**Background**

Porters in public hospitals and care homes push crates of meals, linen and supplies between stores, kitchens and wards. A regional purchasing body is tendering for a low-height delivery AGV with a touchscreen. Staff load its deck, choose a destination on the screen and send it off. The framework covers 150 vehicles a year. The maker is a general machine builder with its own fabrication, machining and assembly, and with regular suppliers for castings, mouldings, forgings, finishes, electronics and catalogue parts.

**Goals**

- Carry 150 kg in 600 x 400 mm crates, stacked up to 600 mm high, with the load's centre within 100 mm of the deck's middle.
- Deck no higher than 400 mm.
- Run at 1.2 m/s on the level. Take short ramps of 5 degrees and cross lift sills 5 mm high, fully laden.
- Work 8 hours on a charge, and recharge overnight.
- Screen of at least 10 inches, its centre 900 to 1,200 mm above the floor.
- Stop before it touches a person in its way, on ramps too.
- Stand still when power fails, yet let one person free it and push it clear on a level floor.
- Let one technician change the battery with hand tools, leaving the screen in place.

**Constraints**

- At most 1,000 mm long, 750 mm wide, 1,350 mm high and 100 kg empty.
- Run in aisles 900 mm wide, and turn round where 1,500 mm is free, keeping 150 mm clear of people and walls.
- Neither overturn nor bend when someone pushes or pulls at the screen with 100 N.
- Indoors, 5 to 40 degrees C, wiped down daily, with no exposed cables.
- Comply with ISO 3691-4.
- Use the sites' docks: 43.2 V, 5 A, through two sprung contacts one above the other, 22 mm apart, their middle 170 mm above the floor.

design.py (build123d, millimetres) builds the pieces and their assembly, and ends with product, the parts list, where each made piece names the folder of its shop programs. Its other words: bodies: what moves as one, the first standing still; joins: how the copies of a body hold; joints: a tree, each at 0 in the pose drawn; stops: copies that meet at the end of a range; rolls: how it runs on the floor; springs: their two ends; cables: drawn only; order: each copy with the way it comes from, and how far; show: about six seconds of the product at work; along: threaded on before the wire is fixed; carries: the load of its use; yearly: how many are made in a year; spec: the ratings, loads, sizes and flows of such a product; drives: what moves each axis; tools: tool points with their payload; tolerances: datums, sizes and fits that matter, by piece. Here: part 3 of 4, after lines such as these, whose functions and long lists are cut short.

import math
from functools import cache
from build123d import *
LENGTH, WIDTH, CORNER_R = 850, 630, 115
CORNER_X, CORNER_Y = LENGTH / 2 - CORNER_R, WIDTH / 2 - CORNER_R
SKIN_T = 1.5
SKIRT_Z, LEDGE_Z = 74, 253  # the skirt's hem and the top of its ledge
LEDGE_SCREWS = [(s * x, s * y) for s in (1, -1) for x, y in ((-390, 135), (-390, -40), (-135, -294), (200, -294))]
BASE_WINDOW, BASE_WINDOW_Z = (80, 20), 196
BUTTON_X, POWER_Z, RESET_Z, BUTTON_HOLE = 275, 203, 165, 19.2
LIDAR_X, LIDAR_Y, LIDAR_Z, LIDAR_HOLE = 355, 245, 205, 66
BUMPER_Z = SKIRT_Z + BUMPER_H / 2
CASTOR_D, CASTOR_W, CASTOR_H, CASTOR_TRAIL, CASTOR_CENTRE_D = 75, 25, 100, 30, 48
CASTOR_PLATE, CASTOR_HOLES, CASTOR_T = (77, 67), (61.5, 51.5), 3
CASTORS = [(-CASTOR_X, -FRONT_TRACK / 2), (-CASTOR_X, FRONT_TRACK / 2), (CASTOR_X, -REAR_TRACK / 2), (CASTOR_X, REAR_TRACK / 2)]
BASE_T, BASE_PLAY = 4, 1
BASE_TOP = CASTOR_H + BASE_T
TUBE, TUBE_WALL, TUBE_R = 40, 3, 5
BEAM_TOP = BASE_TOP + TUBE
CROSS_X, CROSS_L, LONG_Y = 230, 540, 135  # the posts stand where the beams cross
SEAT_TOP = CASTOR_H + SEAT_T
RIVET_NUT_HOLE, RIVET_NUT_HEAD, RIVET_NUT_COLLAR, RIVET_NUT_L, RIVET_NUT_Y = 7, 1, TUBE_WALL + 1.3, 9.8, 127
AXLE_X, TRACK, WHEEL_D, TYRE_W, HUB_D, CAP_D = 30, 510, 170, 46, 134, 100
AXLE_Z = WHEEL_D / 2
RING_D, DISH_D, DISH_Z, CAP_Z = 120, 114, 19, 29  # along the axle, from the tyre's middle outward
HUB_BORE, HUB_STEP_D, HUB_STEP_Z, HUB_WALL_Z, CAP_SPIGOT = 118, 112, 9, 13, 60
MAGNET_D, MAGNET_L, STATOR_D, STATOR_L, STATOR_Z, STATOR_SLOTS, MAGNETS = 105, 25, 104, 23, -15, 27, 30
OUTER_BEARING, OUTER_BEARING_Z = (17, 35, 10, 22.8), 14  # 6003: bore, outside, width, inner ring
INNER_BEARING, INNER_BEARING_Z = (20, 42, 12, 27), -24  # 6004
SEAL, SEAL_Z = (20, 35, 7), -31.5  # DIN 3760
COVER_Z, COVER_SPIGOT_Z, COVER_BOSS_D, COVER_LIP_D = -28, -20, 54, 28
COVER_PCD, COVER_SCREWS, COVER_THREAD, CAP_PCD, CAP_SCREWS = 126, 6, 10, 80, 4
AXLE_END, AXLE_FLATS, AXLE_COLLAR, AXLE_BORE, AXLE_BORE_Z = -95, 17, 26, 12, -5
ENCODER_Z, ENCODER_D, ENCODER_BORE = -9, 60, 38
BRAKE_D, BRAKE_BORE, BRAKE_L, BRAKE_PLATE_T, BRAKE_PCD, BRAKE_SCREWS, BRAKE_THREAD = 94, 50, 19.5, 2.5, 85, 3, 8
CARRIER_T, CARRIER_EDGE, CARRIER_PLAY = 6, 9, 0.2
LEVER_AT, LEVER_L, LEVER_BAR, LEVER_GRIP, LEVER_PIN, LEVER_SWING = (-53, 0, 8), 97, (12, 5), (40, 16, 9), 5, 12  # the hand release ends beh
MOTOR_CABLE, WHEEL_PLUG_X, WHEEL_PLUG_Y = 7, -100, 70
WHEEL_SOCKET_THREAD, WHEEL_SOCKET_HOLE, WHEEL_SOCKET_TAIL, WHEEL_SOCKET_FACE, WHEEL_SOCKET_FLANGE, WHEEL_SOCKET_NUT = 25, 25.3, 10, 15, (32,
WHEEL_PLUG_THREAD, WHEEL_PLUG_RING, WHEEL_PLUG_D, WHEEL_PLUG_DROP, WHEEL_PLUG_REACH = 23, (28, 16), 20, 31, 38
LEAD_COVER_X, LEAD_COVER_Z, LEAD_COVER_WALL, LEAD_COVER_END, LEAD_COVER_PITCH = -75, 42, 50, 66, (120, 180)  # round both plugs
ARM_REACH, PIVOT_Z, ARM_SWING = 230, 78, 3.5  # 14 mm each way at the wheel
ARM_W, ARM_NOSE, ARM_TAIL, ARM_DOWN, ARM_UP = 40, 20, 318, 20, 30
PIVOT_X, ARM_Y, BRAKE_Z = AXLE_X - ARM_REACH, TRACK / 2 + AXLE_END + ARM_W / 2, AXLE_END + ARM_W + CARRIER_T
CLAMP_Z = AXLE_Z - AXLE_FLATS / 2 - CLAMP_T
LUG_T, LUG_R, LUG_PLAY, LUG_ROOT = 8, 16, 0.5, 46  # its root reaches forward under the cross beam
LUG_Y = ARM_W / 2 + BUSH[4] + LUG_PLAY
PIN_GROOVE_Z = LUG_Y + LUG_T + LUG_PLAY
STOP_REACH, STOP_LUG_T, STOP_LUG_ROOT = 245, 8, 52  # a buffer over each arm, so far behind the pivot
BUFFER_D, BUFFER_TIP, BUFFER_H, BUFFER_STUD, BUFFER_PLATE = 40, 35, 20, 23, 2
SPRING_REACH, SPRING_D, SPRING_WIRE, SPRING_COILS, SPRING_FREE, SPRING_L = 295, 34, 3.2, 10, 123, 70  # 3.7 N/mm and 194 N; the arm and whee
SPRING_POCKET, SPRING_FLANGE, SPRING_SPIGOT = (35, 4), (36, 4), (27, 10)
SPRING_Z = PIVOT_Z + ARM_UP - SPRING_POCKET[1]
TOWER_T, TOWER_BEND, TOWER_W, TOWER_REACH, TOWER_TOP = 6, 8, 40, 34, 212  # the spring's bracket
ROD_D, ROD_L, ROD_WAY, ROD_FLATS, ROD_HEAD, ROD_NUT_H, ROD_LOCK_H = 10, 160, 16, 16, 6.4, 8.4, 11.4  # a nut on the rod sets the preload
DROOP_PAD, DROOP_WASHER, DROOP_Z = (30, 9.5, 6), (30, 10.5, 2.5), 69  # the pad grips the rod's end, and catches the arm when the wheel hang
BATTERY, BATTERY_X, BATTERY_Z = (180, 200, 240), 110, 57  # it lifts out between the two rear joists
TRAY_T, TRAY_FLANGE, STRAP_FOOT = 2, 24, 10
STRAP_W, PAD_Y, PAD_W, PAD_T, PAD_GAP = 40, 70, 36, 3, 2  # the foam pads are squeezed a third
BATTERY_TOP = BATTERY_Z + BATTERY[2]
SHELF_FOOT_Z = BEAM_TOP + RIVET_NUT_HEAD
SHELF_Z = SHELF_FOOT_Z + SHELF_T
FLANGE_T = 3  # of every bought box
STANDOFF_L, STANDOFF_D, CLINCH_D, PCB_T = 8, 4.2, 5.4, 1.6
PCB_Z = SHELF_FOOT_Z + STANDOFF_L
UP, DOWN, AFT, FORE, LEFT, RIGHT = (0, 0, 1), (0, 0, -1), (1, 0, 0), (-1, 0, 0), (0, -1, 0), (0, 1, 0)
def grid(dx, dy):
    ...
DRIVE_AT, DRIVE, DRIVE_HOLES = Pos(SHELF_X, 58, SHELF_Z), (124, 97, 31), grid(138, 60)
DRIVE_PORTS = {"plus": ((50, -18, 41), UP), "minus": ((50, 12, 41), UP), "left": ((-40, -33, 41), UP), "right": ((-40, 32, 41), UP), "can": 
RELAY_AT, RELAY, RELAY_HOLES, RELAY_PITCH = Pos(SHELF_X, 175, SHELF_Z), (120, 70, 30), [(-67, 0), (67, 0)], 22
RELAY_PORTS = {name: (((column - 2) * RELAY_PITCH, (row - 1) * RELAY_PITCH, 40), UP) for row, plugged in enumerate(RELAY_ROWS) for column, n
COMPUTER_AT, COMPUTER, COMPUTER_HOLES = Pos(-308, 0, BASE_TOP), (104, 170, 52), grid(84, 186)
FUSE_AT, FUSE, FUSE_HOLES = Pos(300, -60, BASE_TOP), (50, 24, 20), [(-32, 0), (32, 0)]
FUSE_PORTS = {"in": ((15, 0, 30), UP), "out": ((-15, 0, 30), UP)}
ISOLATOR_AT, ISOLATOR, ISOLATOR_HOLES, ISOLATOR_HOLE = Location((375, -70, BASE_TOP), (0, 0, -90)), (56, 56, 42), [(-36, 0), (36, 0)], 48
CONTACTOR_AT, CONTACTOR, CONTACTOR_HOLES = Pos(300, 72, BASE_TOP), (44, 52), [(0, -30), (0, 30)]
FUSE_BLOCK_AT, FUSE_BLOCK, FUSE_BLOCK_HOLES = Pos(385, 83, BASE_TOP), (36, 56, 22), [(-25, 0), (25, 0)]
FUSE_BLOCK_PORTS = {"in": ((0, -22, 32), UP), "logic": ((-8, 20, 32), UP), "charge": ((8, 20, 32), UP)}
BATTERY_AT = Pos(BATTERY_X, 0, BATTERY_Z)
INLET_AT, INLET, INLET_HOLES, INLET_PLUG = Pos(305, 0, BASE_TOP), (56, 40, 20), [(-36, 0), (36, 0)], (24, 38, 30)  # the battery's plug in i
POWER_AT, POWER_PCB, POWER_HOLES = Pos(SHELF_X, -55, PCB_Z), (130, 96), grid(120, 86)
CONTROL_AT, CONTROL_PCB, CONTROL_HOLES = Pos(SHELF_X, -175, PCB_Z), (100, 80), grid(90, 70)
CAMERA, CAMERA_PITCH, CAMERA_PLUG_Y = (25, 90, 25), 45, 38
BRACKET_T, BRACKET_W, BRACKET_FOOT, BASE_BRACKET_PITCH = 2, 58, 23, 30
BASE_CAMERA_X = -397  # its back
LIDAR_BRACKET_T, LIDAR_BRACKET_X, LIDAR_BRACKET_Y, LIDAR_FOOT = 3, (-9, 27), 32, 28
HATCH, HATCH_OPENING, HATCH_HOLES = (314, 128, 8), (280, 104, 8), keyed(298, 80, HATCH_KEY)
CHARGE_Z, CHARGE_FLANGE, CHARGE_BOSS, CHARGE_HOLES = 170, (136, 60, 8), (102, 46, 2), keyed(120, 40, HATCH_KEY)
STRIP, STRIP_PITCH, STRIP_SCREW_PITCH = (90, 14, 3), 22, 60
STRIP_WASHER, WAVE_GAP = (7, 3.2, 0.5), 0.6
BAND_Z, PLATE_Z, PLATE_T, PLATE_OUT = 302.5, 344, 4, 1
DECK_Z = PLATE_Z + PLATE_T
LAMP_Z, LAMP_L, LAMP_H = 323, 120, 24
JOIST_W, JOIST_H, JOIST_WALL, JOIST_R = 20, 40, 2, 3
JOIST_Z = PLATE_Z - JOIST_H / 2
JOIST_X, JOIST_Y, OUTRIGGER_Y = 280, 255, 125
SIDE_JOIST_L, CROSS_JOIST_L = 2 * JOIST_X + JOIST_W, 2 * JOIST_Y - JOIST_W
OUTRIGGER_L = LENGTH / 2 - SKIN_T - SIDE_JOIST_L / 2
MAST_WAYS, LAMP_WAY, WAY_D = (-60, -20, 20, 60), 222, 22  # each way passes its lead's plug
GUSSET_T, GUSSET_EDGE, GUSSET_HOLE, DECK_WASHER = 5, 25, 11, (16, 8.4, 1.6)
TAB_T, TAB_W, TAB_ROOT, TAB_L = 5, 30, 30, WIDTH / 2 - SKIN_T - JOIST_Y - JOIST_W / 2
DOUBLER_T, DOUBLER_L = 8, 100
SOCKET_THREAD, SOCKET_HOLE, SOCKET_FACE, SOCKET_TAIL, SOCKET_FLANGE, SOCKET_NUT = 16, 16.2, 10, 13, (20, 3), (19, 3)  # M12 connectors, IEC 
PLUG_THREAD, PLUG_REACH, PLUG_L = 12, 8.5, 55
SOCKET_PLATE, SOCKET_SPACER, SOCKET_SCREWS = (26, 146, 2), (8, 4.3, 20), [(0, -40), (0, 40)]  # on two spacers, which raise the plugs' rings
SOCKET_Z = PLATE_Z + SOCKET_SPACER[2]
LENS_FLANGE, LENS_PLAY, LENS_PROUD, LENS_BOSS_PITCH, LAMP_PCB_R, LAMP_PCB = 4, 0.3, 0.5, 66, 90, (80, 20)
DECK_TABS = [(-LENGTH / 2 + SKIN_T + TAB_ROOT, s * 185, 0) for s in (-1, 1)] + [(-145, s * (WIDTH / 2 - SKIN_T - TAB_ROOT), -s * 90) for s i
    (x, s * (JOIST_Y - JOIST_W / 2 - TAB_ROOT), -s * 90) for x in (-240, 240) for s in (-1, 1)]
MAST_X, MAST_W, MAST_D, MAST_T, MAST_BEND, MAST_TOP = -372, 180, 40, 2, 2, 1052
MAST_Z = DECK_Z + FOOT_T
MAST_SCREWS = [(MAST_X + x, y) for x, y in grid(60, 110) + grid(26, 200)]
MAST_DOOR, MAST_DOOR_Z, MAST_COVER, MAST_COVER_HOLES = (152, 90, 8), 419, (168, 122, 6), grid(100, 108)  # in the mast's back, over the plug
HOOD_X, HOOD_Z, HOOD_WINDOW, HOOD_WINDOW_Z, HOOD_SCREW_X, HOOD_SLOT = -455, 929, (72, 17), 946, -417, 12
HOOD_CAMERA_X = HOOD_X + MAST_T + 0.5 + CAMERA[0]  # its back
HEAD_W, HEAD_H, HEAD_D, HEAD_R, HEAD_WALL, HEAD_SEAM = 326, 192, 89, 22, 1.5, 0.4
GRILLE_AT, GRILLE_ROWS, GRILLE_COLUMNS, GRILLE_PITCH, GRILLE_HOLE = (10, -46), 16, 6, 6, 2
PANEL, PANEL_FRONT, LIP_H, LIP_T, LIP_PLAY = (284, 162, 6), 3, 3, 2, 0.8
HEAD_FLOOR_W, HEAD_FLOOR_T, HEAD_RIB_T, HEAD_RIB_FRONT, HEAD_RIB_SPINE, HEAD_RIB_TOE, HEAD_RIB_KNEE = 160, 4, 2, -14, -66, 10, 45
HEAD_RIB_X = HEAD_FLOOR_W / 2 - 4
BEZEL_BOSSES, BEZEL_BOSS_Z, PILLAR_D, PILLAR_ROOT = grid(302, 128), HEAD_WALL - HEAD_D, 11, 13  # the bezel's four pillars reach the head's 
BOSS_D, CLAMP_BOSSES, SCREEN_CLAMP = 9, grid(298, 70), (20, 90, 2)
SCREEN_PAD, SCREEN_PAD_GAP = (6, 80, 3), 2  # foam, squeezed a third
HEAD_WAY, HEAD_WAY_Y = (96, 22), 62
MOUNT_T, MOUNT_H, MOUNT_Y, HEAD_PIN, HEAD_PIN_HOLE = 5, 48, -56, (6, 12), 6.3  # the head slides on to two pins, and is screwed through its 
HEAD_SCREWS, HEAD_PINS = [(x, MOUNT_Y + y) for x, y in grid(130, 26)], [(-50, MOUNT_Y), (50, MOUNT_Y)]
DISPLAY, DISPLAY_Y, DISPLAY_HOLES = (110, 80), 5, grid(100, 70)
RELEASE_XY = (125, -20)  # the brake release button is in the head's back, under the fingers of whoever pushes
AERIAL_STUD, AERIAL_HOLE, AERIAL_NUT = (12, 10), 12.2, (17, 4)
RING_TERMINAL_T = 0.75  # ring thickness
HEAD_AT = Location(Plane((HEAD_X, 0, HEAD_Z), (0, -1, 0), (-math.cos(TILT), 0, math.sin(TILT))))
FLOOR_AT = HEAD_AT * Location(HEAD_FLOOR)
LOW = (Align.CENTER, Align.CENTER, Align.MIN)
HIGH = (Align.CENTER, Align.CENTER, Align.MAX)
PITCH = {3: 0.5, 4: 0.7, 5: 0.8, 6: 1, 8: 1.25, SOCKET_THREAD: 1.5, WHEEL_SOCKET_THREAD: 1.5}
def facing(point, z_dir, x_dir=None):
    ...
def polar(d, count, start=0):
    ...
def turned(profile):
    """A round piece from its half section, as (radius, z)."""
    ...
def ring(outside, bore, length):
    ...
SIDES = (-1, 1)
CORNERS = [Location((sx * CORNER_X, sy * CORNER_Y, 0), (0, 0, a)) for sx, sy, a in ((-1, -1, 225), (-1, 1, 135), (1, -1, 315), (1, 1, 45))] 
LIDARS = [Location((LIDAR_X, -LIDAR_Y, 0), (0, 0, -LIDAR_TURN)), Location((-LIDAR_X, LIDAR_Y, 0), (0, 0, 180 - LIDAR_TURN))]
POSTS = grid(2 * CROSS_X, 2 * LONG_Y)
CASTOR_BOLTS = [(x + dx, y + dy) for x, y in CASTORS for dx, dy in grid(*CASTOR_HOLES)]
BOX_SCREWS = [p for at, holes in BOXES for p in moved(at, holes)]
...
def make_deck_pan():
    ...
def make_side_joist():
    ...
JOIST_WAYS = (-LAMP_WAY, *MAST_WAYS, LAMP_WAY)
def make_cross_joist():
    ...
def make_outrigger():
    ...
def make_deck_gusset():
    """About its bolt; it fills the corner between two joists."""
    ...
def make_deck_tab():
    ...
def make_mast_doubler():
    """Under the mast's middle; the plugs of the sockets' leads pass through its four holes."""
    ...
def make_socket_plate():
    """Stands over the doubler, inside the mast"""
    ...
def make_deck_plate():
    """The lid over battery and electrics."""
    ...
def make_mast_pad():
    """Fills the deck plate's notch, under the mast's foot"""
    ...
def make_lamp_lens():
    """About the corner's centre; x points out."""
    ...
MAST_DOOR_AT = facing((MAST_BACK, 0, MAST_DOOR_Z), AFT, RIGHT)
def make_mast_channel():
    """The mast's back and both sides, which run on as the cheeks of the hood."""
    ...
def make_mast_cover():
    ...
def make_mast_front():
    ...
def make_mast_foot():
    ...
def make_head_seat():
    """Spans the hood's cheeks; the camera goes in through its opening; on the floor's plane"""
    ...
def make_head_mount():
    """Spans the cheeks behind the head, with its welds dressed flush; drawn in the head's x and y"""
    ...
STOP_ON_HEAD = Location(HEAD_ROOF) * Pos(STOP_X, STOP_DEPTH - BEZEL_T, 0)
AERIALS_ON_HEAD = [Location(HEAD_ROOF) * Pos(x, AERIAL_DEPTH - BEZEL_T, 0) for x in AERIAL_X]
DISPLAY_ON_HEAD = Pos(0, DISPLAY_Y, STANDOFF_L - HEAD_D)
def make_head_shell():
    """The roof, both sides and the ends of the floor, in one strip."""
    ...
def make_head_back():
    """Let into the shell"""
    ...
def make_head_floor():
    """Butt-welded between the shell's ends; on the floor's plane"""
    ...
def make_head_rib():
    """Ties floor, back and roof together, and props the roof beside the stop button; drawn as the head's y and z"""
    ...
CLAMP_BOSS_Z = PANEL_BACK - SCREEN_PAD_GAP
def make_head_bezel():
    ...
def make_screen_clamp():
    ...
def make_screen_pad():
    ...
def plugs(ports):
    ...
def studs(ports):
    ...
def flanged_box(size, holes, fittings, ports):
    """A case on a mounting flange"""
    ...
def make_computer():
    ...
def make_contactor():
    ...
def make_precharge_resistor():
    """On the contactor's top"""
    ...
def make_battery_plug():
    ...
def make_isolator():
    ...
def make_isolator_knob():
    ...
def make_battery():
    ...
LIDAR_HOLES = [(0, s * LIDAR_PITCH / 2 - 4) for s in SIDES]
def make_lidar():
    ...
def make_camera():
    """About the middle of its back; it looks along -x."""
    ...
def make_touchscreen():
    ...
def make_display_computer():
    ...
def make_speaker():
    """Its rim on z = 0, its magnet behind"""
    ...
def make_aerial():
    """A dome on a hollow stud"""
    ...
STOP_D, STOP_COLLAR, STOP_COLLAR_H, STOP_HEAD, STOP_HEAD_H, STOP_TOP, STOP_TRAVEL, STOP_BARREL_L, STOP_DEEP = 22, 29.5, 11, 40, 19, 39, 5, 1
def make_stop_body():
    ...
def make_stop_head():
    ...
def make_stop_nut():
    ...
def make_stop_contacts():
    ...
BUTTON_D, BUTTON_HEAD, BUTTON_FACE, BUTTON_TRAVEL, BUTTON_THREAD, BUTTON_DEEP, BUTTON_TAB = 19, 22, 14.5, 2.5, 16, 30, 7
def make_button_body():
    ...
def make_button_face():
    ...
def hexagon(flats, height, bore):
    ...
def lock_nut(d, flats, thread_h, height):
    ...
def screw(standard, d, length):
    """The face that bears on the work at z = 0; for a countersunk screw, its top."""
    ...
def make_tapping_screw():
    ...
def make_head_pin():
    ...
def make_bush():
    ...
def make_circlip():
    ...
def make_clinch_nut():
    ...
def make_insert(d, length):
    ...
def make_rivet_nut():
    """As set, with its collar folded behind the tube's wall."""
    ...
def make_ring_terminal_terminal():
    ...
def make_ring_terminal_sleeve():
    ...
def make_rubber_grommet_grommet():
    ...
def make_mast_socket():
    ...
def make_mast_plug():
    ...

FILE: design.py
def make_wheel_socket():
    """Its flange bears under the base plate, at z = 0."""
    r, mate, (flange, t) = WHEEL_SOCKET_THREAD / 2, WHEEL_PLUG_THREAD / 2, WHEEL_SOCKET_FLANGE
    return turned([(0, -WHEEL_SOCKET_FACE), (mate, -WHEEL_SOCKET_FACE), (mate, -t), (flange / 2, -t), (flange / 2, 0), (r, 0), (r, WHEEL_SOCKET_TAIL), (0, WHEEL_SOCKET_TAIL)])


WHEEL_PLUG_TOP = -WHEEL_SOCKET_FLANGE[1] - 1


def make_wheel_plug():
    """Angled, with its gland toward +y; about its socket."""
    with BuildPart() as plug:
        with Locations((0, 0, WHEEL_PLUG_TOP)):
            Cylinder(WHEEL_PLUG_RING[0] / 2, WHEEL_PLUG_RING[1], align=HIGH)
            Cylinder(WHEEL_PLUG_D / 2 + 2, WHEEL_PLUG_TOP + WHEEL_PLUG_DROP + WHEEL_PLUG_D / 2 + 2, align=HIGH)
            Cylinder(WHEEL_PLUG_THREAD / 2, WHEEL_PLUG_TOP + WHEEL_SOCKET_FACE, align=HIGH, mode=Mode.SUBTRACT)
        with Locations(facing((0, 0, -WHEEL_PLUG_DROP), RIGHT)):
            Cylinder(WHEEL_PLUG_D / 2, WHEEL_PLUG_REACH, align=LOW)
    return plug.part


def make_axle_grommet():
    """As it sits in the axle's mouth, squeezed on the cable."""
    return turned([(MOTOR_CABLE / 2, -2), (AXLE_BORE / 2 + 2, -2), (AXLE_BORE / 2 + 2, 0), (AXLE_BORE / 2, 0), (AXLE_BORE / 2, 12), (MOTOR_CABLE / 2, 12)])


def make_edge_strip():
    length, width = HEAD_WAY
    with BuildPart() as strip:
        for z, lip, high in ((-1.5, 3, 1.5), (0, 0, HEAD_FLOOR_T), (HEAD_FLOOR_T, 3, 1.5)):
            with BuildSketch(Plane.XY.offset(z)):
                SlotOverall(length + lip, width + lip)
                SlotOverall(length - 3, width - 3, mode=Mode.SUBTRACT)
            extrude(amount=high)
    return strip.part


def make_cable_bush():
    r = WAY_D / 2
    with BuildPart() as bush:
        add(turned([(r - 1.2, -JOIST_W - 2), (r - 0.4, -JOIST_W - 2), (r + 0.4, -JOIST_W), (r, -JOIST_W), (r, 0), (r + 1.5, 0), (r + 1.5, 1.5), (r - 1.2, 1.5)]))
        with Locations(*[Location((0, 0, -JOIST_W / 2), (0, 0, a)) for a in (0, 90)]):  # four locking fingers
            Box(2 * WAY_D, 1.5, JOIST_W, align=HIGH, mode=Mode.SUBTRACT)
    return bush.part


def inner_ring(bearing):
    return ring(bearing[3], bearing[0], bearing[2])


def outer_ring(bearing):
    return ring(bearing[1], bearing[3] + 0.1, bearing[2])


# ---- Places
def at_height(points, z, turn=Location()):
    return [Pos(x, y, z) * turn for x, y in points]


def on(places, z=0, points=((0, 0),), turn=Location()):
    return [at * Pos(x, y, z) * turn for at in places for x, y in points]


def outboard(points, z):
    """Places whose y points away from the middle."""
    return [Location((x, y, z), (0, 0, 180 * (y < 0))) for x, y in points]


def copies_of(piece, places):
    return [at * piece for at in places]


FLIP = Rot(180, 0, 0)
WHEELS = [facing((AXLE_X, s * TRACK / 2, AXLE_Z), (0, s, 0), (-s, 0, 0)) for s in SIDES]
PIVOTS = [Pos(PIVOT_X, s * ARM_Y, PIVOT_Z) for s in SIDES]
PIVOT_SIDES = [at * facing((0, 0, 0), (0, s, 0), (-s, 0, 0)) for at in PIVOTS for s in SIDES]
BRAKES = [facing((AXLE_X, s * (TRACK / 2 + BRAKE_Z), AXLE_Z), (0, s, 0), FORE) for s in SIDES]
CARRIERS = on(BRAKES, turn=FLIP)
LEVERS = on(BRAKES, turn=Pos(*LEVER_AT))
WHEEL_SOCKETS = outboard(WHEEL_PLUGS, CASTOR_H)
STRAP_AT = Location((BATTERY_X, 0, SHELF_FOOT_Z), (0, 0, 90))
CASTOR_AT = [Pos(x, y, CASTOR_H) for x, y in CASTORS]
BUTTONS = [facing((BUTTON_X, -WIDTH / 2, z), LEFT, AFT) for z in (POWER_Z, RESET_Z)] + [HEAD_AT * facing((*RELEASE_XY, -HEAD_D), DOWN, AFT)]
CHARGE_AT = facing((LENGTH / 2, 0, CHARGE_Z), AFT, RIGHT)
PANEL_AT = CHARGE_AT * Pos(0, 0, -SKIN_T)
WAVE_Z = -CHARGE_FLANGE[2] - STRIP_WASHER[2]
STRIP_NUT_Z = WAVE_Z - WAVE_GAP
TERMINALS = [CHARGE_AT * Location((x, y, STRIP_NUT_Z), (0, 180, 0)) for x, y in STRIP_SCREWS[2:]]
SOCKETS = [Pos(MAST_X, y, SOCKET_Z) for y in MAST_WAYS]
PLUGS = [at * Pos(0, 0, SOCKET_FACE - PLUG_REACH) for at in SOCKETS]
CAMERAS = [Pos(BASE_CAMERA_X, 0, BASE_WINDOW_Z), Pos(HOOD_CAMERA_X, 0, HOOD_WINDOW_Z)]
LAMP_BOARDS = [at * facing((LAMP_PCB_R, 0, LAMP_Z), AFT, RIGHT) for at in CORNERS]
STOP_AT, DISPLAY_AT = HEAD_AT * STOP_ON_HEAD, HEAD_AT * DISPLAY_ON_HEAD
SPEAKERS = [HEAD_AT * facing((s * (HEAD_W / 2 - HEAD_WALL), *GRILLE_AT), (s, 0, 0)) for s in (1, -1)]
AERIALS = [HEAD_AT * at for at in AERIALS_ON_HEAD]
CABLE_BUSHES = [facing((s * (JOIST_X + JOIST_W / 2), y, JOIST_Z), (s, 0, 0)) for s, ways in ((-1, JOIST_WAYS), (1, (-LAMP_WAY, LAMP_WAY))) for y in ways]
CASTOR_NAMES = ("front left", "front right", "rear left", "rear right")
CLINCH_NUTS = at_height(SHELF_NUTS, SHELF_FOOT_Z, FLIP) + on([PANEL_AT], 0, HATCH_HOLES, FLIP) + at_height(HOOD_SCREWS, HOOD_Z + MAST_T + BRACKET_T) + on(
    [MAST_DOOR_AT], -MAST_T, MAST_COVER_HOLES, FLIP)

SCREWS = {  # name: standard, size, places; every one that goes into steel or aluminium takes medium threadlocker
    "Castor bolt": ("ISO4762", 8, 12, at_height(CASTOR_BOLTS, CASTOR_H - CASTOR_T, FLIP)),
    "Clamp screw": ("ISO4762", 8, 35, on(PIVOTS, CLAMP_Z - PIVOT_Z, CLAMP_SCREWS, FLIP)),  # tightened in turn to 12 N m, and no more: they bear on the hollow axle
    "Brake screw": ("ISO10642", 4, 12, on(CARRIERS, CARRIER_T, BRAKE_HOLES)),
    "Cap screw": ("ISO10642", 4, 16, on(WHEELS, CAP_Z, polar(CAP_PCD, CAP_SCREWS, 45))),
    "Cover screw": ("ISO4762", 4, 12, on(WHEELS, COVER_Z, polar(COVER_PCD, COVER_SCREWS), FLIP)),
    "Strap screw": ("ISO4762", 5, 14, at_height(STRAP_SCREWS, SHELF_FOOT_Z + TRAY_T)),
    "Lead cover screw": ("ISO7380", 4, 6, at_height(LEAD_COVER_SCREWS, CASTOR_H - TRAY_T, FLIP)),
    "Box screw": ("ISO4762", 4, 8, at_height(BOX_SCREWS, BASE_TOP + FLANGE_T)),
    "Bracket screw": ("ISO4762", 4, 8, at_height(LIDAR_FEET, BASE_TOP + LIDAR_BRACKET_T)),
    "Camera bracket screw": ("ISO4762", 4, 6, at_height(CAMERA_FEET, BASE_TOP + BRACKET_T)),
    "Lidar screw": ("ISO4762", 4, 8, on(LIDARS, LIDAR_Z - LIDAR_BRACKET_T, LIDAR_HOLES, FLIP)),
    "Camera screw": ("ISO7380", 3, 6, [at * facing((BRACKET_T, s * CAMERA_PITCH / 2, 0), AFT) for at in CAMERAS for s in SIDES]),
    "Tray screw": ("ISO4762", 5, 14, at_height(SHELF_SCREWS, SHELF_Z)),
    "Drive screw": ("ISO4762", 4, 8, at_height(SHELF_NUTS, SHELF_Z + FLANGE_T)),
    "Board screw": ("ISO7380", 3, 6, at_height(SHELF_STANDOFFS, PCB_Z + PCB_T) + on([DISPLAY_AT], PCB_T, DISPLAY_HOLES)),
    "Block screw": ("ISO7380", 4, 10, on([CHARGE_AT], SKIN_T, CHARGE_HOLES)),
    "Hatch screw": ("ISO7380", 4, 6, on([CHARGE_AT], SKIN_T, HATCH_HOLES)),
    "Strip screw": ("ISO10642", 3, 20, on([CHARGE_AT], CHARGE_BOSS[2] + STRIP[2], STRIP_SCREWS)),
    "Ledge screw": ("ISO7380", 4, 6, at_height(LEDGE_SCREWS, LEDGE_Z)),
    "Deck bolt": ("ISO4762", 8, 16, at_height(POSTS, BAND_Z + SKIN_T + GUSSET_T + DECK_WASHER[2])),
    "Deck screw": ("ISO10642", 5, 10, at_height([p[:2] for p in DECK_TABS], DECK_Z)),
    "Mast screw": ("ISO10642", 5, 16, at_height(MAST_SCREWS, MAST_Z)),
    "Hood screw": ("ISO7380", 4, 6, at_height(HOOD_SCREWS, HOOD_Z, FLIP)),
    "Socket screw": ("ISO7380", 4, 30, on([Pos(MAST_X, 0, SOCKET_Z)], SOCKET_PLATE[2], SOCKET_SCREWS)),
    "Mast cover screw": ("ISO7380", 4, 6, on([MAST_DOOR_AT], SKIN_T, MAST_COVER_HOLES)),
    "Head screw": ("ISO4762", 5, 8, on([HEAD_AT], HEAD_WALL - HEAD_D, HEAD_SCREWS)),
    "Screen screw": ("ISO7380", 3, 6, on([HEAD_AT], CLAMP_BOSS_Z - SCREEN_CLAMP[2], CLAMP_BOSSES, FLIP)),
    "Bezel screw": ("ISO7380", 4, 8, on([HEAD_AT], -HEAD_D, BEZEL_BOSSES, FLIP)),
}


def screws(name):
    return copies_of(screw(*SCREWS[name][:3]), SCREWS[name][3])


if __name__ == "__main__":
    assembly = Compound(children=[
        Pos(0, 0, CASTOR_H) * make_base_plate(),  # Base plate-1
        *copies_of(make_cross_beam(), [Location((s * CROSS_X, 0, BASE_TOP + TUBE / 2), (0, 0, 90)) for s in SIDES]),  # Cross beam
        *copies_of(make_long_beam(), [Location((0, s * LONG_Y, BASE_TOP + TUBE / 2), (180 * (s < 0), 0, 0)) for s in SIDES]),  # Long beam
        *copies_of(make_post(), at_height(POSTS, BEAM_TOP + POST_L / 2, Rot(0, 90, 0))),  # Post
        *copies_of(make_post_cap(), at_height(POSTS, BEAM_TOP + POST_L)),  # Post cap
        *copies_of(make_castor_seat(), CASTOR_AT),  # Castor seat
        *copies_of(make_castor_rib(), [Location((math.copysign(CROSS_X + TUBE / 2, x), y, SEAT_TOP), (90, 180 * (x < 0), 0)) for x, y in CASTORS]),  # Castor rib
        *copies_of(make_pivot_lug(), [at * Location((0, y, 0), (90, 0, 0)) for at in PIVOTS for y in (-LUG_Y, LUG_Y + LUG_T)]),  # Pivot lug
        *copies_of(make_stop_lug(), outboard(TRAVEL_STOPS, BEAM_TOP)),  # Stop lug
        *copies_of(make_spring_bracket(), outboard(SPRINGS, BEAM_TOP)),  # Spring bracket
        *copies_of(make_cover_stay(), [Location((x, y, BASE_TOP), (0, 0, 180 * (x > CORNER_X or -CORNER_X < x < 0 < y))) for x, y in LEDGE_SCREWS]),  # Cover stay
        *copies_of(make_rivet_nut(), at_height(SHELF_SCREWS + STRAP_SCREWS, BEAM_TOP)),  # Rivet nut
        *copies_of(make_castor_plate(), CASTOR_AT),  # Castor plate
        *copies_of(make_castor_fork(), CASTOR_AT),  # Castor fork
        *copies_of(make_castor_centre(), on(CASTOR_AT, turn=CASTOR_AXLE_AT)),  # Castor wheel
        *copies_of(make_castor_tread(), on(CASTOR_AT, turn=CASTOR_AXLE_AT)),  # Castor tread
        *screws("Castor bolt"),  # Castor bolt
        *copies_of(make_swing_arm(), PIVOTS),  # Swing arm
        *copies_of(make_bush(), on(PIVOT_SIDES, ARM_W / 2)),  # Pivot bush
        *copies_of(make_pivot_pin(), PIVOT_SIDES[::2]),  # Pivot pin
        *copies_of(make_circlip(), on(PIVOT_SIDES, PIN_GROOVE_Z + 0.05)),  # Circlip
        *copies_of(make_suspension_spring(), at_height(SPRINGS, SPRING_Z)),  # Suspension spring
        *copies_of(make_spring_seat(), at_height(SPRINGS, SPRING_Z + SPRING_L)),  # Spring seat
        *copies_of(make_guide_rod(), at_height(SPRINGS, TOWER_TOP)),  # Guide rod
        *copies_of(hexagon(ROD_FLATS, ROD_NUT_H, ROD_D), at_height(SPRINGS, TOWER_TOP - TOWER_T, FLIP)),  # Rod nut
        *copies_of(lock_nut(ROD_D, ROD_FLATS, ROD_NUT_H, ROD_LOCK_H), at_height(SPRINGS, SPRING_Z + SPRING_L + SPRING_FLANGE[1])),  # Preload nut
        *copies_of(make_droop_pad(), at_height(SPRINGS, DROOP_Z)),  # Droop pad
        *copies_of(ring(*DROOP_WASHER), at_height(SPRINGS, DROOP_Z, FLIP)),  # Droop washer
        *copies_of(lock_nut(ROD_D, ROD_FLATS, ROD_NUT_H, ROD_LOCK_H), at_height(SPRINGS, DROOP_Z - DROOP_WASHER[2], FLIP)),  # Droop nut
        *copies_of(make_axle_clamp(), [Pos(AXLE_X, s * ARM_Y, CLAMP_Z) for s in SIDES]),  # Axle clamp
        *screws("Clamp screw"),  # Clamp screw
        *copies_of(make_travel_stop(), at_height(TRAVEL_STOPS, BEAM_TOP)),  # Travel stop
        *copies_of(make_stop_stud(), at_height(TRAVEL_STOPS, BEAM_TOP)),  # Stop stud
        *copies_of(lock_nut(8, 13, 6.8, 9.2), at_height(TRAVEL_STOPS, BEAM_TOP + STOP_LUG_T)),  # Lock nut
        *copies_of(make_brake_carrier(), CARRIERS),  # Brake carrier
        *copies_of(make_brake(), BRAKES),  # Brake
        *copies_of(make_brake_disc(), on(BRAKES, DISC_Z)),  # Brake disc
        *copies_of(make_brake_lever(), LEVERS),  # Brake lever
        *screws("Brake screw"),  # Brake screw
        *copies_of(make_axle(), WHEELS),  # Axle
        *copies_of(make_axle_grommet(), on(WHEELS, AXLE_END)),  # Axle grommet
        *copies_of(make_stator(), WHEELS),  # Stator
        *copies_of(ring(ENCODER_D, ENCODER_BORE, PCB_T), on(WHEELS, ENCODER_Z)),  # Encoder board
        *copies_of(ring(COVER_BOSS_D, INNER_BEARING[1] + 2, 2), on(WHEELS, COVER_SEAT_Z)),  # Encoder ring
        *copies_of(make_magnet_ring(), on(WHEELS, HUB_STEP_Z - MAGNET_L)),  # Magnet ring
        *copies_of(inner_ring(OUTER_BEARING), on(WHEELS, OUTER_BEARING_Z)),  # Cap bearing inner ring
        *copies_of(outer_ring(OUTER_BEARING), on(WHEELS, OUTER_BEARING_Z)),  # Cap bearing outer ring
        *copies_of(inner_ring(INNER_BEARING), on(WHEELS, INNER_BEARING_Z)),  # Cover bearing inner ring
        *copies_of(outer_ring(INNER_BEARING), on(WHEELS, INNER_BEARING_Z)),  # Cover bearing outer ring
        *copies_of(make_seal(), on(WHEELS, SEAL_Z)),  # Shaft seal
        *copies_of(make_wheel_hub(), WHEELS),  # Wheel hub
        *copies_of(make_hub_cap(), WHEELS),  # Hub cap
        *copies_of(make_hub_cover(), WHEELS),  # Hub cover
        *copies_of(make_tyre(), WHEELS),  # Tyre
        *screws("Cap screw"),  # Cap screw
        *screws("Cover screw"),  # Cover screw
        *copies_of(make_wheel_socket(), WHEEL_SOCKETS),  # Wheel socket
        *copies_of(hexagon(*WHEEL_SOCKET_NUT, WHEEL_SOCKET_THREAD), on(WHEEL_SOCKETS, BASE_T)),  # Wheel socket nut
        *copies_of(make_wheel_plug(), WHEEL_SOCKETS),  # Wheel plug
        Pos(LEAD_COVER_X, 0, CASTOR_H) * make_lead_cover(),  # Lead cover-1
        *screws("Lead cover screw"),  # Lead cover screw
        Pos(BATTERY_X, 0, CASTOR_H) * make_battery_tray(),  # Battery tray-1
        BATTERY_AT * make_battery(),  # Battery-1
        *copies_of(make_battery_pad(), [Pos(BATTERY_X, s * PAD_Y, BATTERY_TOP + PAD_GAP - PAD_T) for s in SIDES]),  # Battery pad
        STRAP_AT * make_battery_strap(),  # Battery strap-1
        *screws("Strap screw"),  # Strap screw
        COMPUTER_AT * make_computer(),  # Navigation computer-1
        FUSE_AT * flanged_box(FUSE, FUSE_HOLES, studs, FUSE_PORTS),  # Main fuse-1
        ISOLATOR_AT * make_isolator(),  # Isolator-1
        ISOLATOR_AT * make_isolator_knob(),  # Isolator knob-1
        CONTACTOR_AT * make_contactor(),  # Contactor-1
        CONTACTOR_AT * Pos(0, 0, CONTACTOR[1]) * make_precharge_resistor(),  # Precharge resistor-1
        FUSE_BLOCK_AT * flanged_box(FUSE_BLOCK, FUSE_BLOCK_HOLES, studs, FUSE_BLOCK_PORTS),  # Fuse block-1
        INLET_AT * make_battery_plug(),  # Battery plug-1
        *screws("Box screw"),  # Box screw
        *copies_of(make_lidar_bracket(), on(LIDARS, BASE_TOP)),  # Lidar bracket
        *copies_of(make_lidar(), on(LIDARS, LIDAR_Z)),  # Lidar
        *screws("Lidar screw"),  # Lidar screw
        Pos(BASE_CAMERA_X, 0, BASE_TOP) * make_base_camera_bracket(),  # Base camera bracket-1
        *copies_of(make_camera(), CAMERAS),  # Depth camera
        *screws("Camera screw"),  # Camera screw
        *screws("Bracket screw"),  # Bracket screw
        *screws("Camera bracket screw"),  # Camera bracket screw
        Pos(0, 0, SHELF_FOOT_Z) * make_electronics_tray(),  # Electronics tray-1
        *copies_of(make_clinch_nut(), CLINCH_NUTS),  # Clinch nut
        *copies_of(ring(STANDOFF_D, 3, STANDOFF_L), at_height(SHELF_STANDOFFS, SHELF_FOOT_Z) + on([DISPLAY_AT], -STANDOFF_L, DISPLAY_HOLES)),  # Standoff
        DRIVE_AT * flanged_box(DRIVE, DRIVE_HOLES, plugs, DRIVE_PORTS),  # Servo drive-1
        RELAY_AT * flanged_box(RELAY, RELAY_HOLES, plugs, RELAY_PORTS),  # Safety relay-1
        POWER_AT * make_power_board(),  # Power board-1
        CONTROL_AT * make_controller_board(),  # Controller board-1
        *screws("Drive screw"),  # Drive screw
        *screws("Board screw"),  # Board screw
        *screws("Tray screw"),  # Tray screw
        Location() * make_skirt(),  # Skirt-1
        PANEL_AT * make_rear_panel(),  # Rear panel-1
        CHARGE_AT * Pos(0, BUMPER_Z - CHARGE_Z, 0) * make_rubber_grommet_grommet(),  # Panel grommet-1
        Pos(0, 0, LEDGE_Z - SKIN_T) * make_ledge(),  # Ledge-1
        *copies_of(make_slot_wall(), [Location((0, 0, LEDGE_Z), (0, 0, a)) for a in (0, 180)]),  # Slot wall
        *copies_of(make_rail_spacer(), [Location((0, 0, BUMPER_Z), (0, 0, a)) for a in (0, 180)]),  # Rail spacer
        *copies_of(make_bumper_rail(), [Location((0, 0, BUMPER_Z), (0, 0, a)) for a in (0, 180)]),  # Bumper rail
        Pos(0, 0, BUMPER_Z) * make_tape_switch(),  # Tape switch-1
        Pos(0, 0, BUMPER_Z) * make_bumper(),  # Bumper-1
        BUTTONS[0] * make_button_body(),  # Power button body-1
        BUTTONS[0] * make_button_face(),  # Power button-1
        BUTTONS[0] * Pos(0, 0, -SKIN_T - 3) * hexagon(22, 3, BUTTON_D),  # Power button nut-1
        BUTTONS[1] * make_button_body(),  # Reset button body-1
        BUTTONS[1] * make_button_face(),  # Reset button-1
        BUTTONS[1] * Pos(0, 0, -SKIN_T - 3) * hexagon(22, 3, BUTTON_D),  # Reset button nut-1
        CHARGE_AT * make_service_hatch(),  # Service hatch-1
        CHARGE_AT * make_charging_block(),  # Charging block-1
        *copies_of(make_charging_strip(), on([CHARGE_AT], CHARGE_BOSS[2], [(0, s * STRIP_PITCH / 2) for s in SIDES])),  # Charging strip
        *screws("Strip screw"),  # Strip screw
        *copies_of(ring(*STRIP_WASHER), on([CHARGE_AT], -CHARGE_FLANGE[2], STRIP_SCREWS, FLIP)),  # Strip washer
        *copies_of(ring(*STRIP_WASHER), on([CHARGE_AT], WAVE_Z, STRIP_SCREWS, FLIP)),  # Wave washer
        *copies_of(lock_nut(3, 5.5, 2.4, 4), on([CHARGE_AT], STRIP_NUT_Z, STRIP_SCREWS[:2], FLIP) + on(TERMINALS, RING_TERMINAL_T)),  # Strip nut
        *copies_of(make_ring_terminal_terminal(), TERMINALS),  # Ring terminal
        *copies_of(make_ring_terminal_sleeve(), TERMINALS),  # Terminal sleeve
        *screws("Hatch screw"),  # Hatch screw
        *screws("Block screw"),  # Block screw
        *screws("Ledge screw"),  # Ledge screw
        Pos(0, 0, BAND_Z) * make_deck_pan(),  # Deck pan-1
        *copies_of(make_side_joist(), [Pos(0, s * JOIST_Y, JOIST_Z) for s in SIDES]),  # Side joist
        *copies_of(make_cross_joist(), [Location((x, 0, JOIST_Z), (0, 0, 90)) for x in (-JOIST_X, 0, JOIST_X)]),  # Cross joist
        *copies_of(make_outrigger(), at_height(grid(SIDE_JOIST_L + OUTRIGGER_L, 2 * OUTRIGGER_Y), JOIST_Z)),  # Outrigger
        *copies_of(make_deck_gusset(), [Location((x, y, BAND_Z + SKIN_T + GUSSET_T / 2), (180 * (y < 0), 180 * (x < 0), 0)) for x, y in POSTS]),  # Deck gusset
        Location() * make_deck_band(),  # Deck band-1
        facing((LENGTH / 2 - SKIN_T, 0, (BAND_Z + PLATE_Z) / 2), AFT, RIGHT) * make_rear_band(),  # Rear band-1
        *copies_of(make_deck_tab(), [Location((x, y, PLATE_Z - TAB_T), (0, 0, a)) for x, y, a in DECK_TABS]),  # Deck tab
        Pos(MAST_X, 0, PLATE_Z - DOUBLER_T) * make_mast_doubler(),  # Mast doubler-1
        *copies_of(make_cable_bush(), CABLE_BUSHES),  # Cable bush
        *copies_of(make_lamp_lens(), on(CORNERS, LAMP_Z)),  # Lamp lens
        *copies_of(make_lamp_board(), LAMP_BOARDS),  # Lamp board
        *copies_of(make_tapping_screw(), on(LAMP_BOARDS, 0, LAMP_HOLES, FLIP)),  # Lamp screw
        *copies_of(ring(*DECK_WASHER), at_height(POSTS, BAND_Z + SKIN_T + GUSSET_T)),  # Deck washer
        *screws("Deck bolt"),  # Deck bolt
        Pos(0, 0, PLATE_Z) * make_deck_plate(),  # Deck plate-1
        *screws("Deck screw"),  # Deck screw
        Pos(0, 0, PLATE_Z) * make_mast_pad(),  # Mast pad-1
        *copies_of(ring(*SOCKET_SPACER), on([Pos(MAST_X, 0, PLATE_Z)], 0, SOCKET_SCREWS)),  # Socket spacer
        Pos(MAST_X, 0, SOCKET_Z) * make_socket_plate(),  # Socket plate-1
        *screws("Socket screw"),  # Socket screw
        *copies_of(hexagon(*SOCKET_NUT, SOCKET_THREAD), on(SOCKETS, SOCKET_PLATE[2])),  # Socket nut
        SOCKETS[0] * make_mast_socket(),  # Supply socket-1
        SOCKETS[1] * make_mast_socket(),  # Safety socket-1
        SOCKETS[2] * make_mast_socket(),  # Network socket-1
        SOCKETS[3] * make_mast_socket(),  # USB socket-1
        PLUGS[0] * make_mast_plug(),  # Supply plug-1
        PLUGS[1] * make_mast_plug(),  # Safety plug-1
        PLUGS[2] * make_mast_plug(),  # Network plug-1
        PLUGS[3] * make_mast_plug(),  # USB plug-1
        Pos(MAST_X, 0, DECK_Z) * make_mast_foot(),  # Mast foot-1
        Location() * make_mast_channel(),  # Mast channel-1
        Location() * make_mast_front(),  # Mast front-1
        FLOOR_AT * make_head_seat(),  # Head seat-1
        HEAD_AT * Pos(0, 0, -HEAD_D - MOUNT_T) * make_head_mount(),  # Head mount-1
        *copies_of(make_head_pin(), on([HEAD_AT], -HEAD_D - MOUNT_T, HEAD_PINS)),  # Head pin
        *screws("Mast screw"),  # Mast screw
        MAST_DOOR_AT * make_mast_cover(),  # Mast cover-1
        *screws("Mast cover screw"),  # Mast cover screw
        Pos(HOOD_CAMERA_X, 0, HOOD_Z + MAST_T) * make_hood_camera_bracket(),  # Hood camera bracket-1
        *screws("Hood screw"),  # Hood screw
        HEAD_AT * make_head_shell(),  # Head shell-1
        HEAD_AT * Pos(0, 0, -HEAD_D) * make_head_back(),  # Head back-1
        FLOOR_AT * make_head_floor(),  # Head floor-1
        *copies_of(make_head_rib(), [HEAD_AT * facing((s * HEAD_RIB_X, 0, 0), AFT, RIGHT) for s in SIDES]),  # Head rib
        FLOOR_AT * Pos(0, HEAD_WAY_Y, 0) * make_edge_strip(),  # Edge strip-1
        *screws("Head screw"),  # Head screw
        DISPLAY_AT * make_display_computer(),  # Display computer-1
        *copies_of(make_speaker(), SPEAKERS),  # Loudspeaker
        *copies_of(make_aerial(), AERIALS),  # Aerial
        *copies_of(hexagon(*AERIAL_NUT, AERIAL_STUD[0]), on(AERIALS, -HEAD_WALL, turn=FLIP)),  # Aerial nut
        BUTTONS[2] * make_button_body(),  # Release button body-1
        BUTTONS[2] * make_button_face(),  # Release button-1

        BUTTONS[2] * Pos(0, 0, -HEAD_WALL - 3) * hexagon(22, 3, BUTTON_D),  # Release button nut-1
        STOP_AT * make_stop_body(),  # Stop button body-1
        STOP_AT * make_stop_head(),  # Stop button-1
        STOP_AT * Pos(0, 0, -HEAD_WALL - 6) * make_stop_nut(),  # Stop button nut-1
        STOP_AT * make_stop_contacts(),  # Stop button contacts-1
        HEAD_AT * make_head_bezel(),  # Head bezel-1
        *copies_of(make_insert(4, 6), on([HEAD_AT], BEZEL_BOSS_Z, BEZEL_BOSSES, FLIP)),  # Bezel insert
        *copies_of(make_insert(3, 4), on([HEAD_AT], CLAMP_BOSS_Z, CLAMP_BOSSES, FLIP)),  # Screen insert
        HEAD_AT * make_touchscreen(),  # Touchscreen-1
        *copies_of(make_screen_clamp(), [HEAD_AT * Location((s * CLAMP_BOSSES[-1][0], 0, CLAMP_BOSS_Z - SCREEN_CLAMP[2]), (0, 0, 90 - 90 * s)) for s in SIDES]),  # Screen clamp
        *copies_of(make_screen_pad(), on([HEAD_AT], CLAMP_BOSS_Z, [(s * (PANEL[0] - SCREEN_PAD[0] - 1) / 2, 0) for s in SIDES])),  # Screen pad
        *screws("Screen screw"),  # Screen screw
        *screws("Bezel screw"),  # Bezel screw
    ])


# ---- The product
def names(piece, first, last=None):
    return [f"{piece}-{k}" for k in range(first, (last or first) + 1)]


def each(screw_name):
    return names(screw_name, 1, len(SCREWS[screw_name][3]))


def xyz(vector):
    return [round(v, 3) for v in Vector(vector)]


def made(material, finish, *pieces):
    return {name: {"folder": name.lower().replace(" ", "_"), "material": material, "finish": finish} for name in pieces}


def unit(name, material, finish, grams, **more):
    return {"bought": name, "material": material, "finish": finish, "grams": grams, **more}


def thread(male, d, pitch, start, end):
    return {"male": male, "d": d, "pitch": pitch, "from": list(start), "to": list(end)}


WHITE, DARK = "#f2f2f0 paint", "#3a3d42 paint"
CASTOR = "heavy plate castor 77 x 67 with a 3 mm fork and a 75 x 25 cast polyurethane tread on a ball-bearing nylon centre, 120 kg"
MOTOR = "frameless outer-rotor servo motor 118 x 23, 36 V 180 W 7 A, 7 N m, Hall sensors"
ENCODER = "magnetic ring encoder 54 mm, 4096 pulses, 5 V"
STOP_BUTTON = "mushroom emergency stop switch 40 mm for a 22.3 mm hole, twist release, 2 NC, 3 A"
POWER_BUTTON = "stainless push button switch 19 mm, latching, 5 A, blue face lit by 12 V"
RESET_BUTTON = "stainless push button switch 19 mm, momentary, 5 A"
RELEASE_BUTTON = "stainless push button switch 19 mm, momentary, 5 A, red face"
TERMINAL = "crimp ring terminal M3, red, 0.5-1.5 mm2"
WHEEL_SOCKET = "hybrid circular connector M23, keyed, 3 pins of 20 A and 15 of 3 A, panel, M25 x 1.5"
AERIAL_NAME = "low-profile dome Wi-Fi antenna 36 x 22, 2.4 and 5 GHz, all round, for a metal roof, M12 x 1 stud"
ISOLATOR_NAME = "battery isolator switch 48 V 100 A, rotary"
CONTACTOR_NAME = "sealed DC contactor 50 A, coil 12 V 3 W with suppressor, mirror contact and a 220 ohm 10 W precharge resistor"
BRAKE = "thin spring-applied brake 94 x 19.5, 15 N m, coil 36 V 20 W, for a 41 mm square hub, with a latching hand release lever and its switch"
BUFFER = "rubber foot with stud 40 x 20, M8 x 23, 75 kg"
SAFETY_EDGE = "safety edge 26 x 18 for a 16 mm T-rail, hollow EPDM with a four-wire tape switch, 2.9 m"
PIECES = {
    **made("mild steel S235", DARK, "Base plate", "Cross beam", "Long beam", "Post", "Post cap", "Castor seat", "Castor rib", "Pivot lug", "Stop lug", "Spring bracket", "Cover stay"),
    **made("steel DC01", DARK, "Battery tray"),
    **made("mild steel S235", WHITE, "Side joist", "Cross joist", "Outrigger", "Deck gusset", "Deck tab", "Mast doubler", "Rail spacer", "Bumper rail", "Mast foot", "Head seat", "Head mount", "Head floor"),
    **made("steel DC01", WHITE, "Skirt", "Rear panel", "Service hatch", "Ledge", "Slot wall", "Deck pan", "Deck band", "Rear band", "Mast channel", "Mast front", "Mast cover",
           "Head shell", "Head back", "Head rib"),
    **made("steel DC01", "zinc steel", "Battery strap", "Lidar bracket", "Base camera bracket", "Hood camera bracket", "Socket plate", "Screen clamp"),
    **made("mild steel S235", "zinc steel", "Axle clamp", "Brake carrier"),
    **made("spring steel", "blackened steel", "Suspension spring"),
    **made("rubber", "black rubber", "Droop pad"),
    **made("steel C45", "blackened steel", "Axle"),
    **made("alloy steel 42CrMo4", "blackened steel", "Pivot pin"),
    **made("aluminium 6061-T6", "aluminium", "Swing arm", "Spring seat", "Wheel hub", "Hub cover"),
    **made("aluminium 6061-T6", "#33383c paint", "Hub cap"),
    **made("aluminium 5052-H32", "aluminium", "Electronics tray", "Lead cover"),
    **made("aluminium 5052-H32", "#1c1c1e paint", "Deck plate", "Mast pad"),
    **made("acetal (POM)", "black plastic", "Charging block"),
    **made("copper", "nickel", "Charging strip"),
    **made("foam", "black rubber", "Battery pad", "Screen pad"),
    **made("PETG", WHITE, "Head bezel"),
    **made("PC", "#0a5cff plastic", "Lamp lens"),
    **made("FR4", "green", "Power board", "Controller board", "Lamp board"),
    **{name: {"bought": f"{standard} M{d}x{length}"} for name, (standard, d, length, _) in SCREWS.items()},
    "Hood screw": {"bought": "ISO7380 M4x6", "finish": "blackened steel"},
    "Cap screw": {"bought": "ISO10642 M4x16", "finish": "blackened steel"},
    "Lamp screw": {"bought": "TAPPING 2.9x9.5"},
    "Lock nut": {"bought": "ISO10511 M8"},
    "Guide rod": {"bought": f"ISO4017 M{ROD_D}x{ROD_L}"},
    "Rod nut": {"bought": f"ISO4032 M{ROD_D}"},
    "Preload nut": {"bought": f"ISO10511 M{ROD_D}"},
    "Droop nut": {"bought": f"ISO10511 M{ROD_D}"},
    "Head pin": {"bought": "ISO2338 6x12"},
    "Deck washer": {"bought": "ISO7089 M8"},
    "Strip washer": {"bought": "ISO7089 M3"},
    "Wave washer": {"bought": "DIN137 M3"},
    "Strip nut": {"bought": "ISO10511 M3"},
    "Clinch nut": {"bought": "CLINCH M4"},
    "Standoff": {"bought": "STANDOFF M3x8"},
    "Bezel insert": {"bought": "INSERT M4x6"},
    "Screen insert": {"bought": "INSERT M3x4"},
    **{f"{name} bearing {part} ring": {"bought": f"BEARING {size}"} for name, size in (("Cap", 6003), ("Cover", 6004)) for part in ("inner", "outer")},
    "Pivot bush": unit("flanged sintered bush 16 x 22 x 16, flange 28 x 3", "sintered bronze", "bronze", 25),
    "Circlip": unit("shaft circlip DIN 471 16 x 1, groove 15.2 x 1.1", "spring steel", "blackened steel", 0.7),
    "Travel stop": unit(BUFFER, "rubber", "black rubber", 23),
    "Stop stud": unit(BUFFER, "zinc steel", "zinc steel", 25, threads=[thread(True, 8, PITCH[8], (0, 0, 0), (0, 0, BUFFER_STUD))]),
    "Brake": unit(BRAKE, "steel and copper", "blackened steel", 520, threads=[thread(False, 4, PITCH[4], (x, y, 0), (x, y, BRAKE_THREAD)) for x, y in BRAKE_HOLES]),
    "Brake disc": unit(BRAKE, "steel with friction linings", "#6b5a48 plastic", 45),
    "Brake lever": unit(BRAKE, "zinc steel", "red paint", 50),
    "Droop washer": unit("large or penny washer ISO7093 M10, 30 x 2.5, zinc steel", "mild steel", "zinc steel", 12),
    "Wheel socket": unit(WHEEL_SOCKET, "brass", "nickel", 55, threads=[
        thread(True, WHEEL_SOCKET_THREAD, PITCH[WHEEL_SOCKET_THREAD], (0, 0, 0), (0, 0, WHEEL_SOCKET_TAIL)), thread(True, WHEEL_PLUG_THREAD, 1, (0, 0, -WHEEL_SOCKET_FLANGE[1]), (0, 0, -WHEEL_SOCKET_FACE))]),
    "Wheel socket nut": unit("hexagon panel nut M25 x 1.5, 30 across flats", "brass", "nickel", 12, threads=[thread(False, WHEEL_SOCKET_THREAD, PITCH[WHEEL_SOCKET_THREAD], (0, 0, 0), (0, 0, WHEEL_SOCKET_NUT[1]))]),
    "Wheel plug": unit("hybrid circular cable plug M23, keyed, 3 pins of 20 A and 15 of 3 A, angled, with a coupling ring and a gland for two cables", "zinc", "nickel", 95,
                       threads=[thread(False, WHEEL_PLUG_THREAD, 1, (0, 0, WHEEL_PLUG_TOP), (0, 0, -WHEEL_SOCKET_FACE))]),
    "Socket spacer": unit("aluminium round spacer M4 x 20, plain, outside 8", "aluminium", "plain aluminium", 1.9),
    "Socket nut": unit("hexagon panel nut M16 x 1.5, 19 across flats", "brass", "nickel", 2.8, threads=[thread(False, SOCKET_THREAD, PITCH[SOCKET_THREAD], (0, 0, 0), (0, 0, SOCKET_NUT[1]))]),
    "Shaft seal": unit("rotary shaft seal 20 x 35 x 7, type A, nbr", "rubber", "black rubber", 10),
    "Rivet nut": unit("steel rivet nut M5 with a flat head, set in a 3 mm wall", "zinc steel", "zinc steel", 2, set=True,
                      threads=[thread(False, 5, PITCH[5], (0, 0, -RIVET_NUT_COLLAR), (0, 0, -RIVET_NUT_L))]),
    "Ring terminal": unit(TERMINAL, "copper, tinned", "tin", 0.42),
    "Terminal sleeve": unit(TERMINAL, "pvc", "red plastic", 0.08),
    "Panel grommet": unit("rubber grommet for an 8 mm hole, 8 x 5, 1.5 mm panel", "rubber", "black rubber", 0.5, flexible=True),
    "Axle grommet": unit("rubber sleeve grommet for a 12 mm bore and a 7 mm cable, 12 long", "rubber", "black rubber", 1.4),
    "Edge strip": unit("rubber edge strip for a 4 mm panel, 215 long", "rubber", "black rubber", 4),
    "Cable bush": unit("nylon snap bush for a 22 mm hole, 20 long", "PA6", "black plastic", 2, flexible=True),
    "Castor plate": unit(CASTOR, "zinc steel", "zinc steel", 175),
    "Castor fork": unit(CASTOR, "zinc steel", "zinc steel", 220),
    "Castor wheel": unit(CASTOR, "PA6", "#a08c46 plastic", 30),
    "Castor tread": unit(CASTOR, "rubber", "#383c3e rubber", 57),
    "Stator": unit(MOTOR, "electrical steel and copper", "copper", 1150),
    "Magnet ring": unit(MOTOR, "steel and neodymium", "nickel", 420),
    "Encoder board": unit(ENCODER, "FR4", "green", 8),
    "Encoder ring": unit(ENCODER, "bonded ferrite", "black", 6),
    "Tyre": unit("solid rubber tyre 170 x 46 with an inner rib, to stretch on a grooved 134 mm rim", "rubber", "#35383c rubber", 470),
    "Battery": unit("LiFePO4 battery pack 38.4 V 36 Ah, 40 A, with BMS protection, thermistor, a charge gauge on CAN and two handles", "steel case", "#2456a0 paint", 12500),
    "Main fuse": unit("MIDI fuse 40 A 58 V in a covered holder", "PA6", "black plastic", 45),
    "Isolator": unit(ISOLATOR_NAME, "PA6", "black plastic", 170),
    "Isolator knob": unit(ISOLATOR_NAME, "PA6", "red plastic", 15),
    "Contactor": unit(CONTACTOR_NAME, "PA6", "black plastic", 190),
    "Precharge resistor": unit(CONTACTOR_NAME, "ceramic", "white", 12),
    "Fuse block": unit("covered two-way fuse block with a stud inlet and 58 V blade fuses of 5 A and 7.5 A", "PA6", "black plastic", 60),
    "Battery plug": unit("keyed, touch-proof battery plug and flange socket 60 V 50 A, two poles and four signal pins", "PA6", "grey plastic", 120),
    "Servo drive": unit("two-channel servo drive 24 to 48 V, 15 A rated and 30 A peak a channel, CAN, dynamic braking, safe torque off, 12 V logic supply", "aluminium", "black paint", 430),
    "Safety relay": unit("programmable safety relay 12 V 3 W with speed and direction monitoring, screw mount; two encoder and Hall inputs; 12 V stop, edge, two scanner, reset, brake release, "
                         "brake lever, watchdog, dock request and feedback inputs; a dry status contact; field-select outputs for two scanners; contactor, torque-off and two 36 V brake outputs",
                         "PA6", "yellow plastic", 300),
    "Navigation computer": unit("fanless computer 12 to 48 V 25 W, with CAN, USB and powered Ethernet", "aluminium", "#44484d paint", 1100),
    "Lidar": unit("2D lidar 905 nm, 25 m, 270 degrees, with protective-field outputs and select inputs for eight field sets, 12 V 4 W", "PC", "black plastic", 250,
                  threads=[thread(False, 4, PITCH[4], (x, y, 0), (x, y, 8)) for x, y in LIDAR_HOLES]),
    "Depth camera": unit("USB depth camera 90 x 25 x 25, 5 V 2 W", "aluminium", "black plastic", 75,
                         threads=[thread(False, 3, PITCH[3], (0, s * CAMERA_PITCH / 2, 0), (-6, s * CAMERA_PITCH / 2, 0)) for s in SIDES]),
    "Touchscreen": unit("12 inch touchscreen module 12 V 7 W", "glass", "#0c1424 plastic", 520),
    "Display computer": unit("single-board display computer 12 V 6 W with Wi-Fi and amplifier", "FR4", "green", 110),
    "Loudspeaker": unit("flat loudspeaker 40 mm with an adhesive rim, 8 ohm, 2 W", "zinc steel", "black", 14),
    "Aerial": unit(AERIAL_NAME, "ASA", "white plastic", 30, threads=[thread(True, AERIAL_STUD[0], 1, (0, 0, 0), (0, 0, -AERIAL_STUD[1]))]),
    "Aerial nut": unit(AERIAL_NAME, "brass", "nickel", 4, threads=[thread(False, AERIAL_STUD[0], 1, (0, 0, 0), (0, 0, AERIAL_NUT[1]))]),
    "Bumper": unit(SAFETY_EDGE, "rubber EPDM", "black rubber", 650),
    "Tape switch": unit(SAFETY_EDGE, "rubber", "yellow rubber", 210),
    "Stop button body": unit(STOP_BUTTON, "PA6", "black plastic", 14, threads=[thread(True, STOP_D, 1.5, (0, 0, -STOP_BARREL_L), (0, 0, -0.5))]),
    "Stop button": unit(STOP_BUTTON, "PA6", "#c0281e plastic", 14),
    "Stop button nut": unit(STOP_BUTTON, "PA6", "grey plastic", 4, threads=[thread(False, STOP_D, 1.5, (0, 0, 0), (0, 0, 6))]),
    "Stop button contacts": unit(STOP_BUTTON, "PA6", "grey plastic", 28),
}
for button, bought, face in (("Power button", POWER_BUTTON, "#5a55e0 plastic"), ("Reset button", RESET_BUTTON, "stainless steel"), ("Release button", RELEASE_BUTTON, "#c0281e paint")):
    PIECES[f"{button} body"] = unit(bought, "stainless steel 304", "stainless steel", 22, threads=[thread(True, BUTTON_D, 1, (0, 0, 0), (0, 0, -BUTTON_THREAD))])
    PIECES[button] = unit(bought, "stainless steel 304", face, 4)
    PIECES[f"{button} nut"] = unit(bought, "brass", "nickel", 4, threads=[thread(False, BUTTON_D, 1, (0, 0, 0), (0, 0, 3))])
CONNECTORS = {"Supply": "A, 4 pins", "Safety": "B, 5 pins", "Network": "D, 4 pins", "USB": "A, 8 pins"}  # no two fit each other
for use, coding in CONNECTORS.items():
    PIECES[f"{use} socket"] = unit(f"circular connector M12 {coding}, panel, rear mount", "brass", "nickel", 20, threads=[
        thread(True, SOCKET_THREAD, PITCH[SOCKET_THREAD], (0, 0, 0), (0, 0, SOCKET_FACE)), thread(False, PLUG_THREAD, 1, (0, 0, 1), (0, 0, SOCKET_FACE))])
    PIECES[f"{use} plug"] = unit(f"circular cable plug M12 {coding}, straight", "PA6", "black plastic", 23, threads=[thread(True, PLUG_THREAD, 1, (0, 0, 0), (0, 0, PLUG_REACH))])

BODIES, JOINTS, JOINS, STOPS, DRIVES, COILS = {"frame": []}, [], [], [], [], []


def join(how, host, *guests):
    JOINS.extend([guest, host, how] for guest in guests)


def put(copies, direction=None, travel=40):
    step = {"put": [copies] if isinstance(copies, str) else copies}
    return {**step, "from": xyz(direction), "travel": travel} if direction is not None else step


def steer(copies, *moves):
    return {"put": [copies] if isinstance(copies, str) else copies, "path": [xyz(move) for move in moves]}


def group(name, *steps):
    return {"group": name, "steps": list(steps)}


# MIG stitch welds on the frame and deck; TIG on the skins, mast and head, ground flush outside. Every cut edge is deburred before coating
join("weld", "Base plate-1", *names("Cross beam", 1, 2), *names("Long beam", 1, 2), *names("Pivot lug", 1, 4), *names("Castor seat", 1, 4), *names("Cover stay", 1, 8), "Battery tray-1")
join("weld", "Cross beam-1", *names("Long beam", 1, 2), *names("Post", 1, 2), *names("Castor rib", 1, 2))
join("weld", "Cross beam-2", *names("Long beam", 1, 2), *names("Post", 3, 4), *names("Castor rib", 3, 4))
join("weld", "Skirt-1", "Rear panel-1", "Ledge-1", *names("Rail spacer", 1, 2))
join("weld", "Rear panel-1", "Ledge-1", *names("Rail spacer", 1, 2))
join("weld", "Ledge-1", *names("Slot wall", 1, 2))
join("weld", "Deck pan-1", *names("Side joist", 1, 2), *names("Cross joist", 1, 3), *names("Outrigger", 1, 4), *names("Deck gusset", 1, 4), "Deck band-1", "Rear band-1")
join("weld", "Side joist-1", *names("Cross joist", 1, 3), "Deck gusset-1", "Deck gusset-3", "Deck tab-3", "Deck tab-5", "Deck tab-7")
join("weld", "Side joist-2", *names("Cross joist", 1, 3), "Deck gusset-2", "Deck gusset-4", "Deck tab-4", "Deck tab-6", "Deck tab-8")
join("weld", "Cross joist-1", *names("Outrigger", 1, 2), *names("Deck gusset", 1, 2))
join("weld", "Cross joist-3", *names("Outrigger", 3, 4), *names("Deck gusset", 3, 4))
join("weld", "Deck band-1", "Rear band-1", *names("Deck tab", 1, 2), "Mast doubler-1")
join("weld", "Mast doubler-1", *names("Outrigger", 1, 2))
join("weld", "Mast channel-1", "Mast front-1", "Mast foot-1", "Head seat-1", "Head mount-1")
join("weld", "Mast foot-1", "Mast front-1")
join("weld", "Head shell-1", "Head back-1", "Head floor-1", *names("Head rib", 1, 2))
join("weld", "Head back-1", *names("Head rib", 1, 2))
join("weld", "Head floor-1", *names("Head rib", 1, 2))
join("stake", "Long beam-1", "Rivet nut-1", "Rivet nut-3", "Rivet nut-5")
join("stake", "Long beam-2", "Rivet nut-2", "Rivet nut-4", "Rivet nut-6")
join("snap", "Rear panel-1", "Panel grommet-1")
join("snap", "Head floor-1", "Edge strip-1")
join("snap", "Cross joist-1", *names("Cable bush", 1, 6))
join("snap", "Cross joist-3", *names("Cable bush", 7, 8))
join("glue", "Battery strap-1", *names("Battery pad", 1, 2))
join("glue", "Screen clamp-1", "Screen pad-1")
join("glue", "Screen clamp-2", "Screen pad-2")
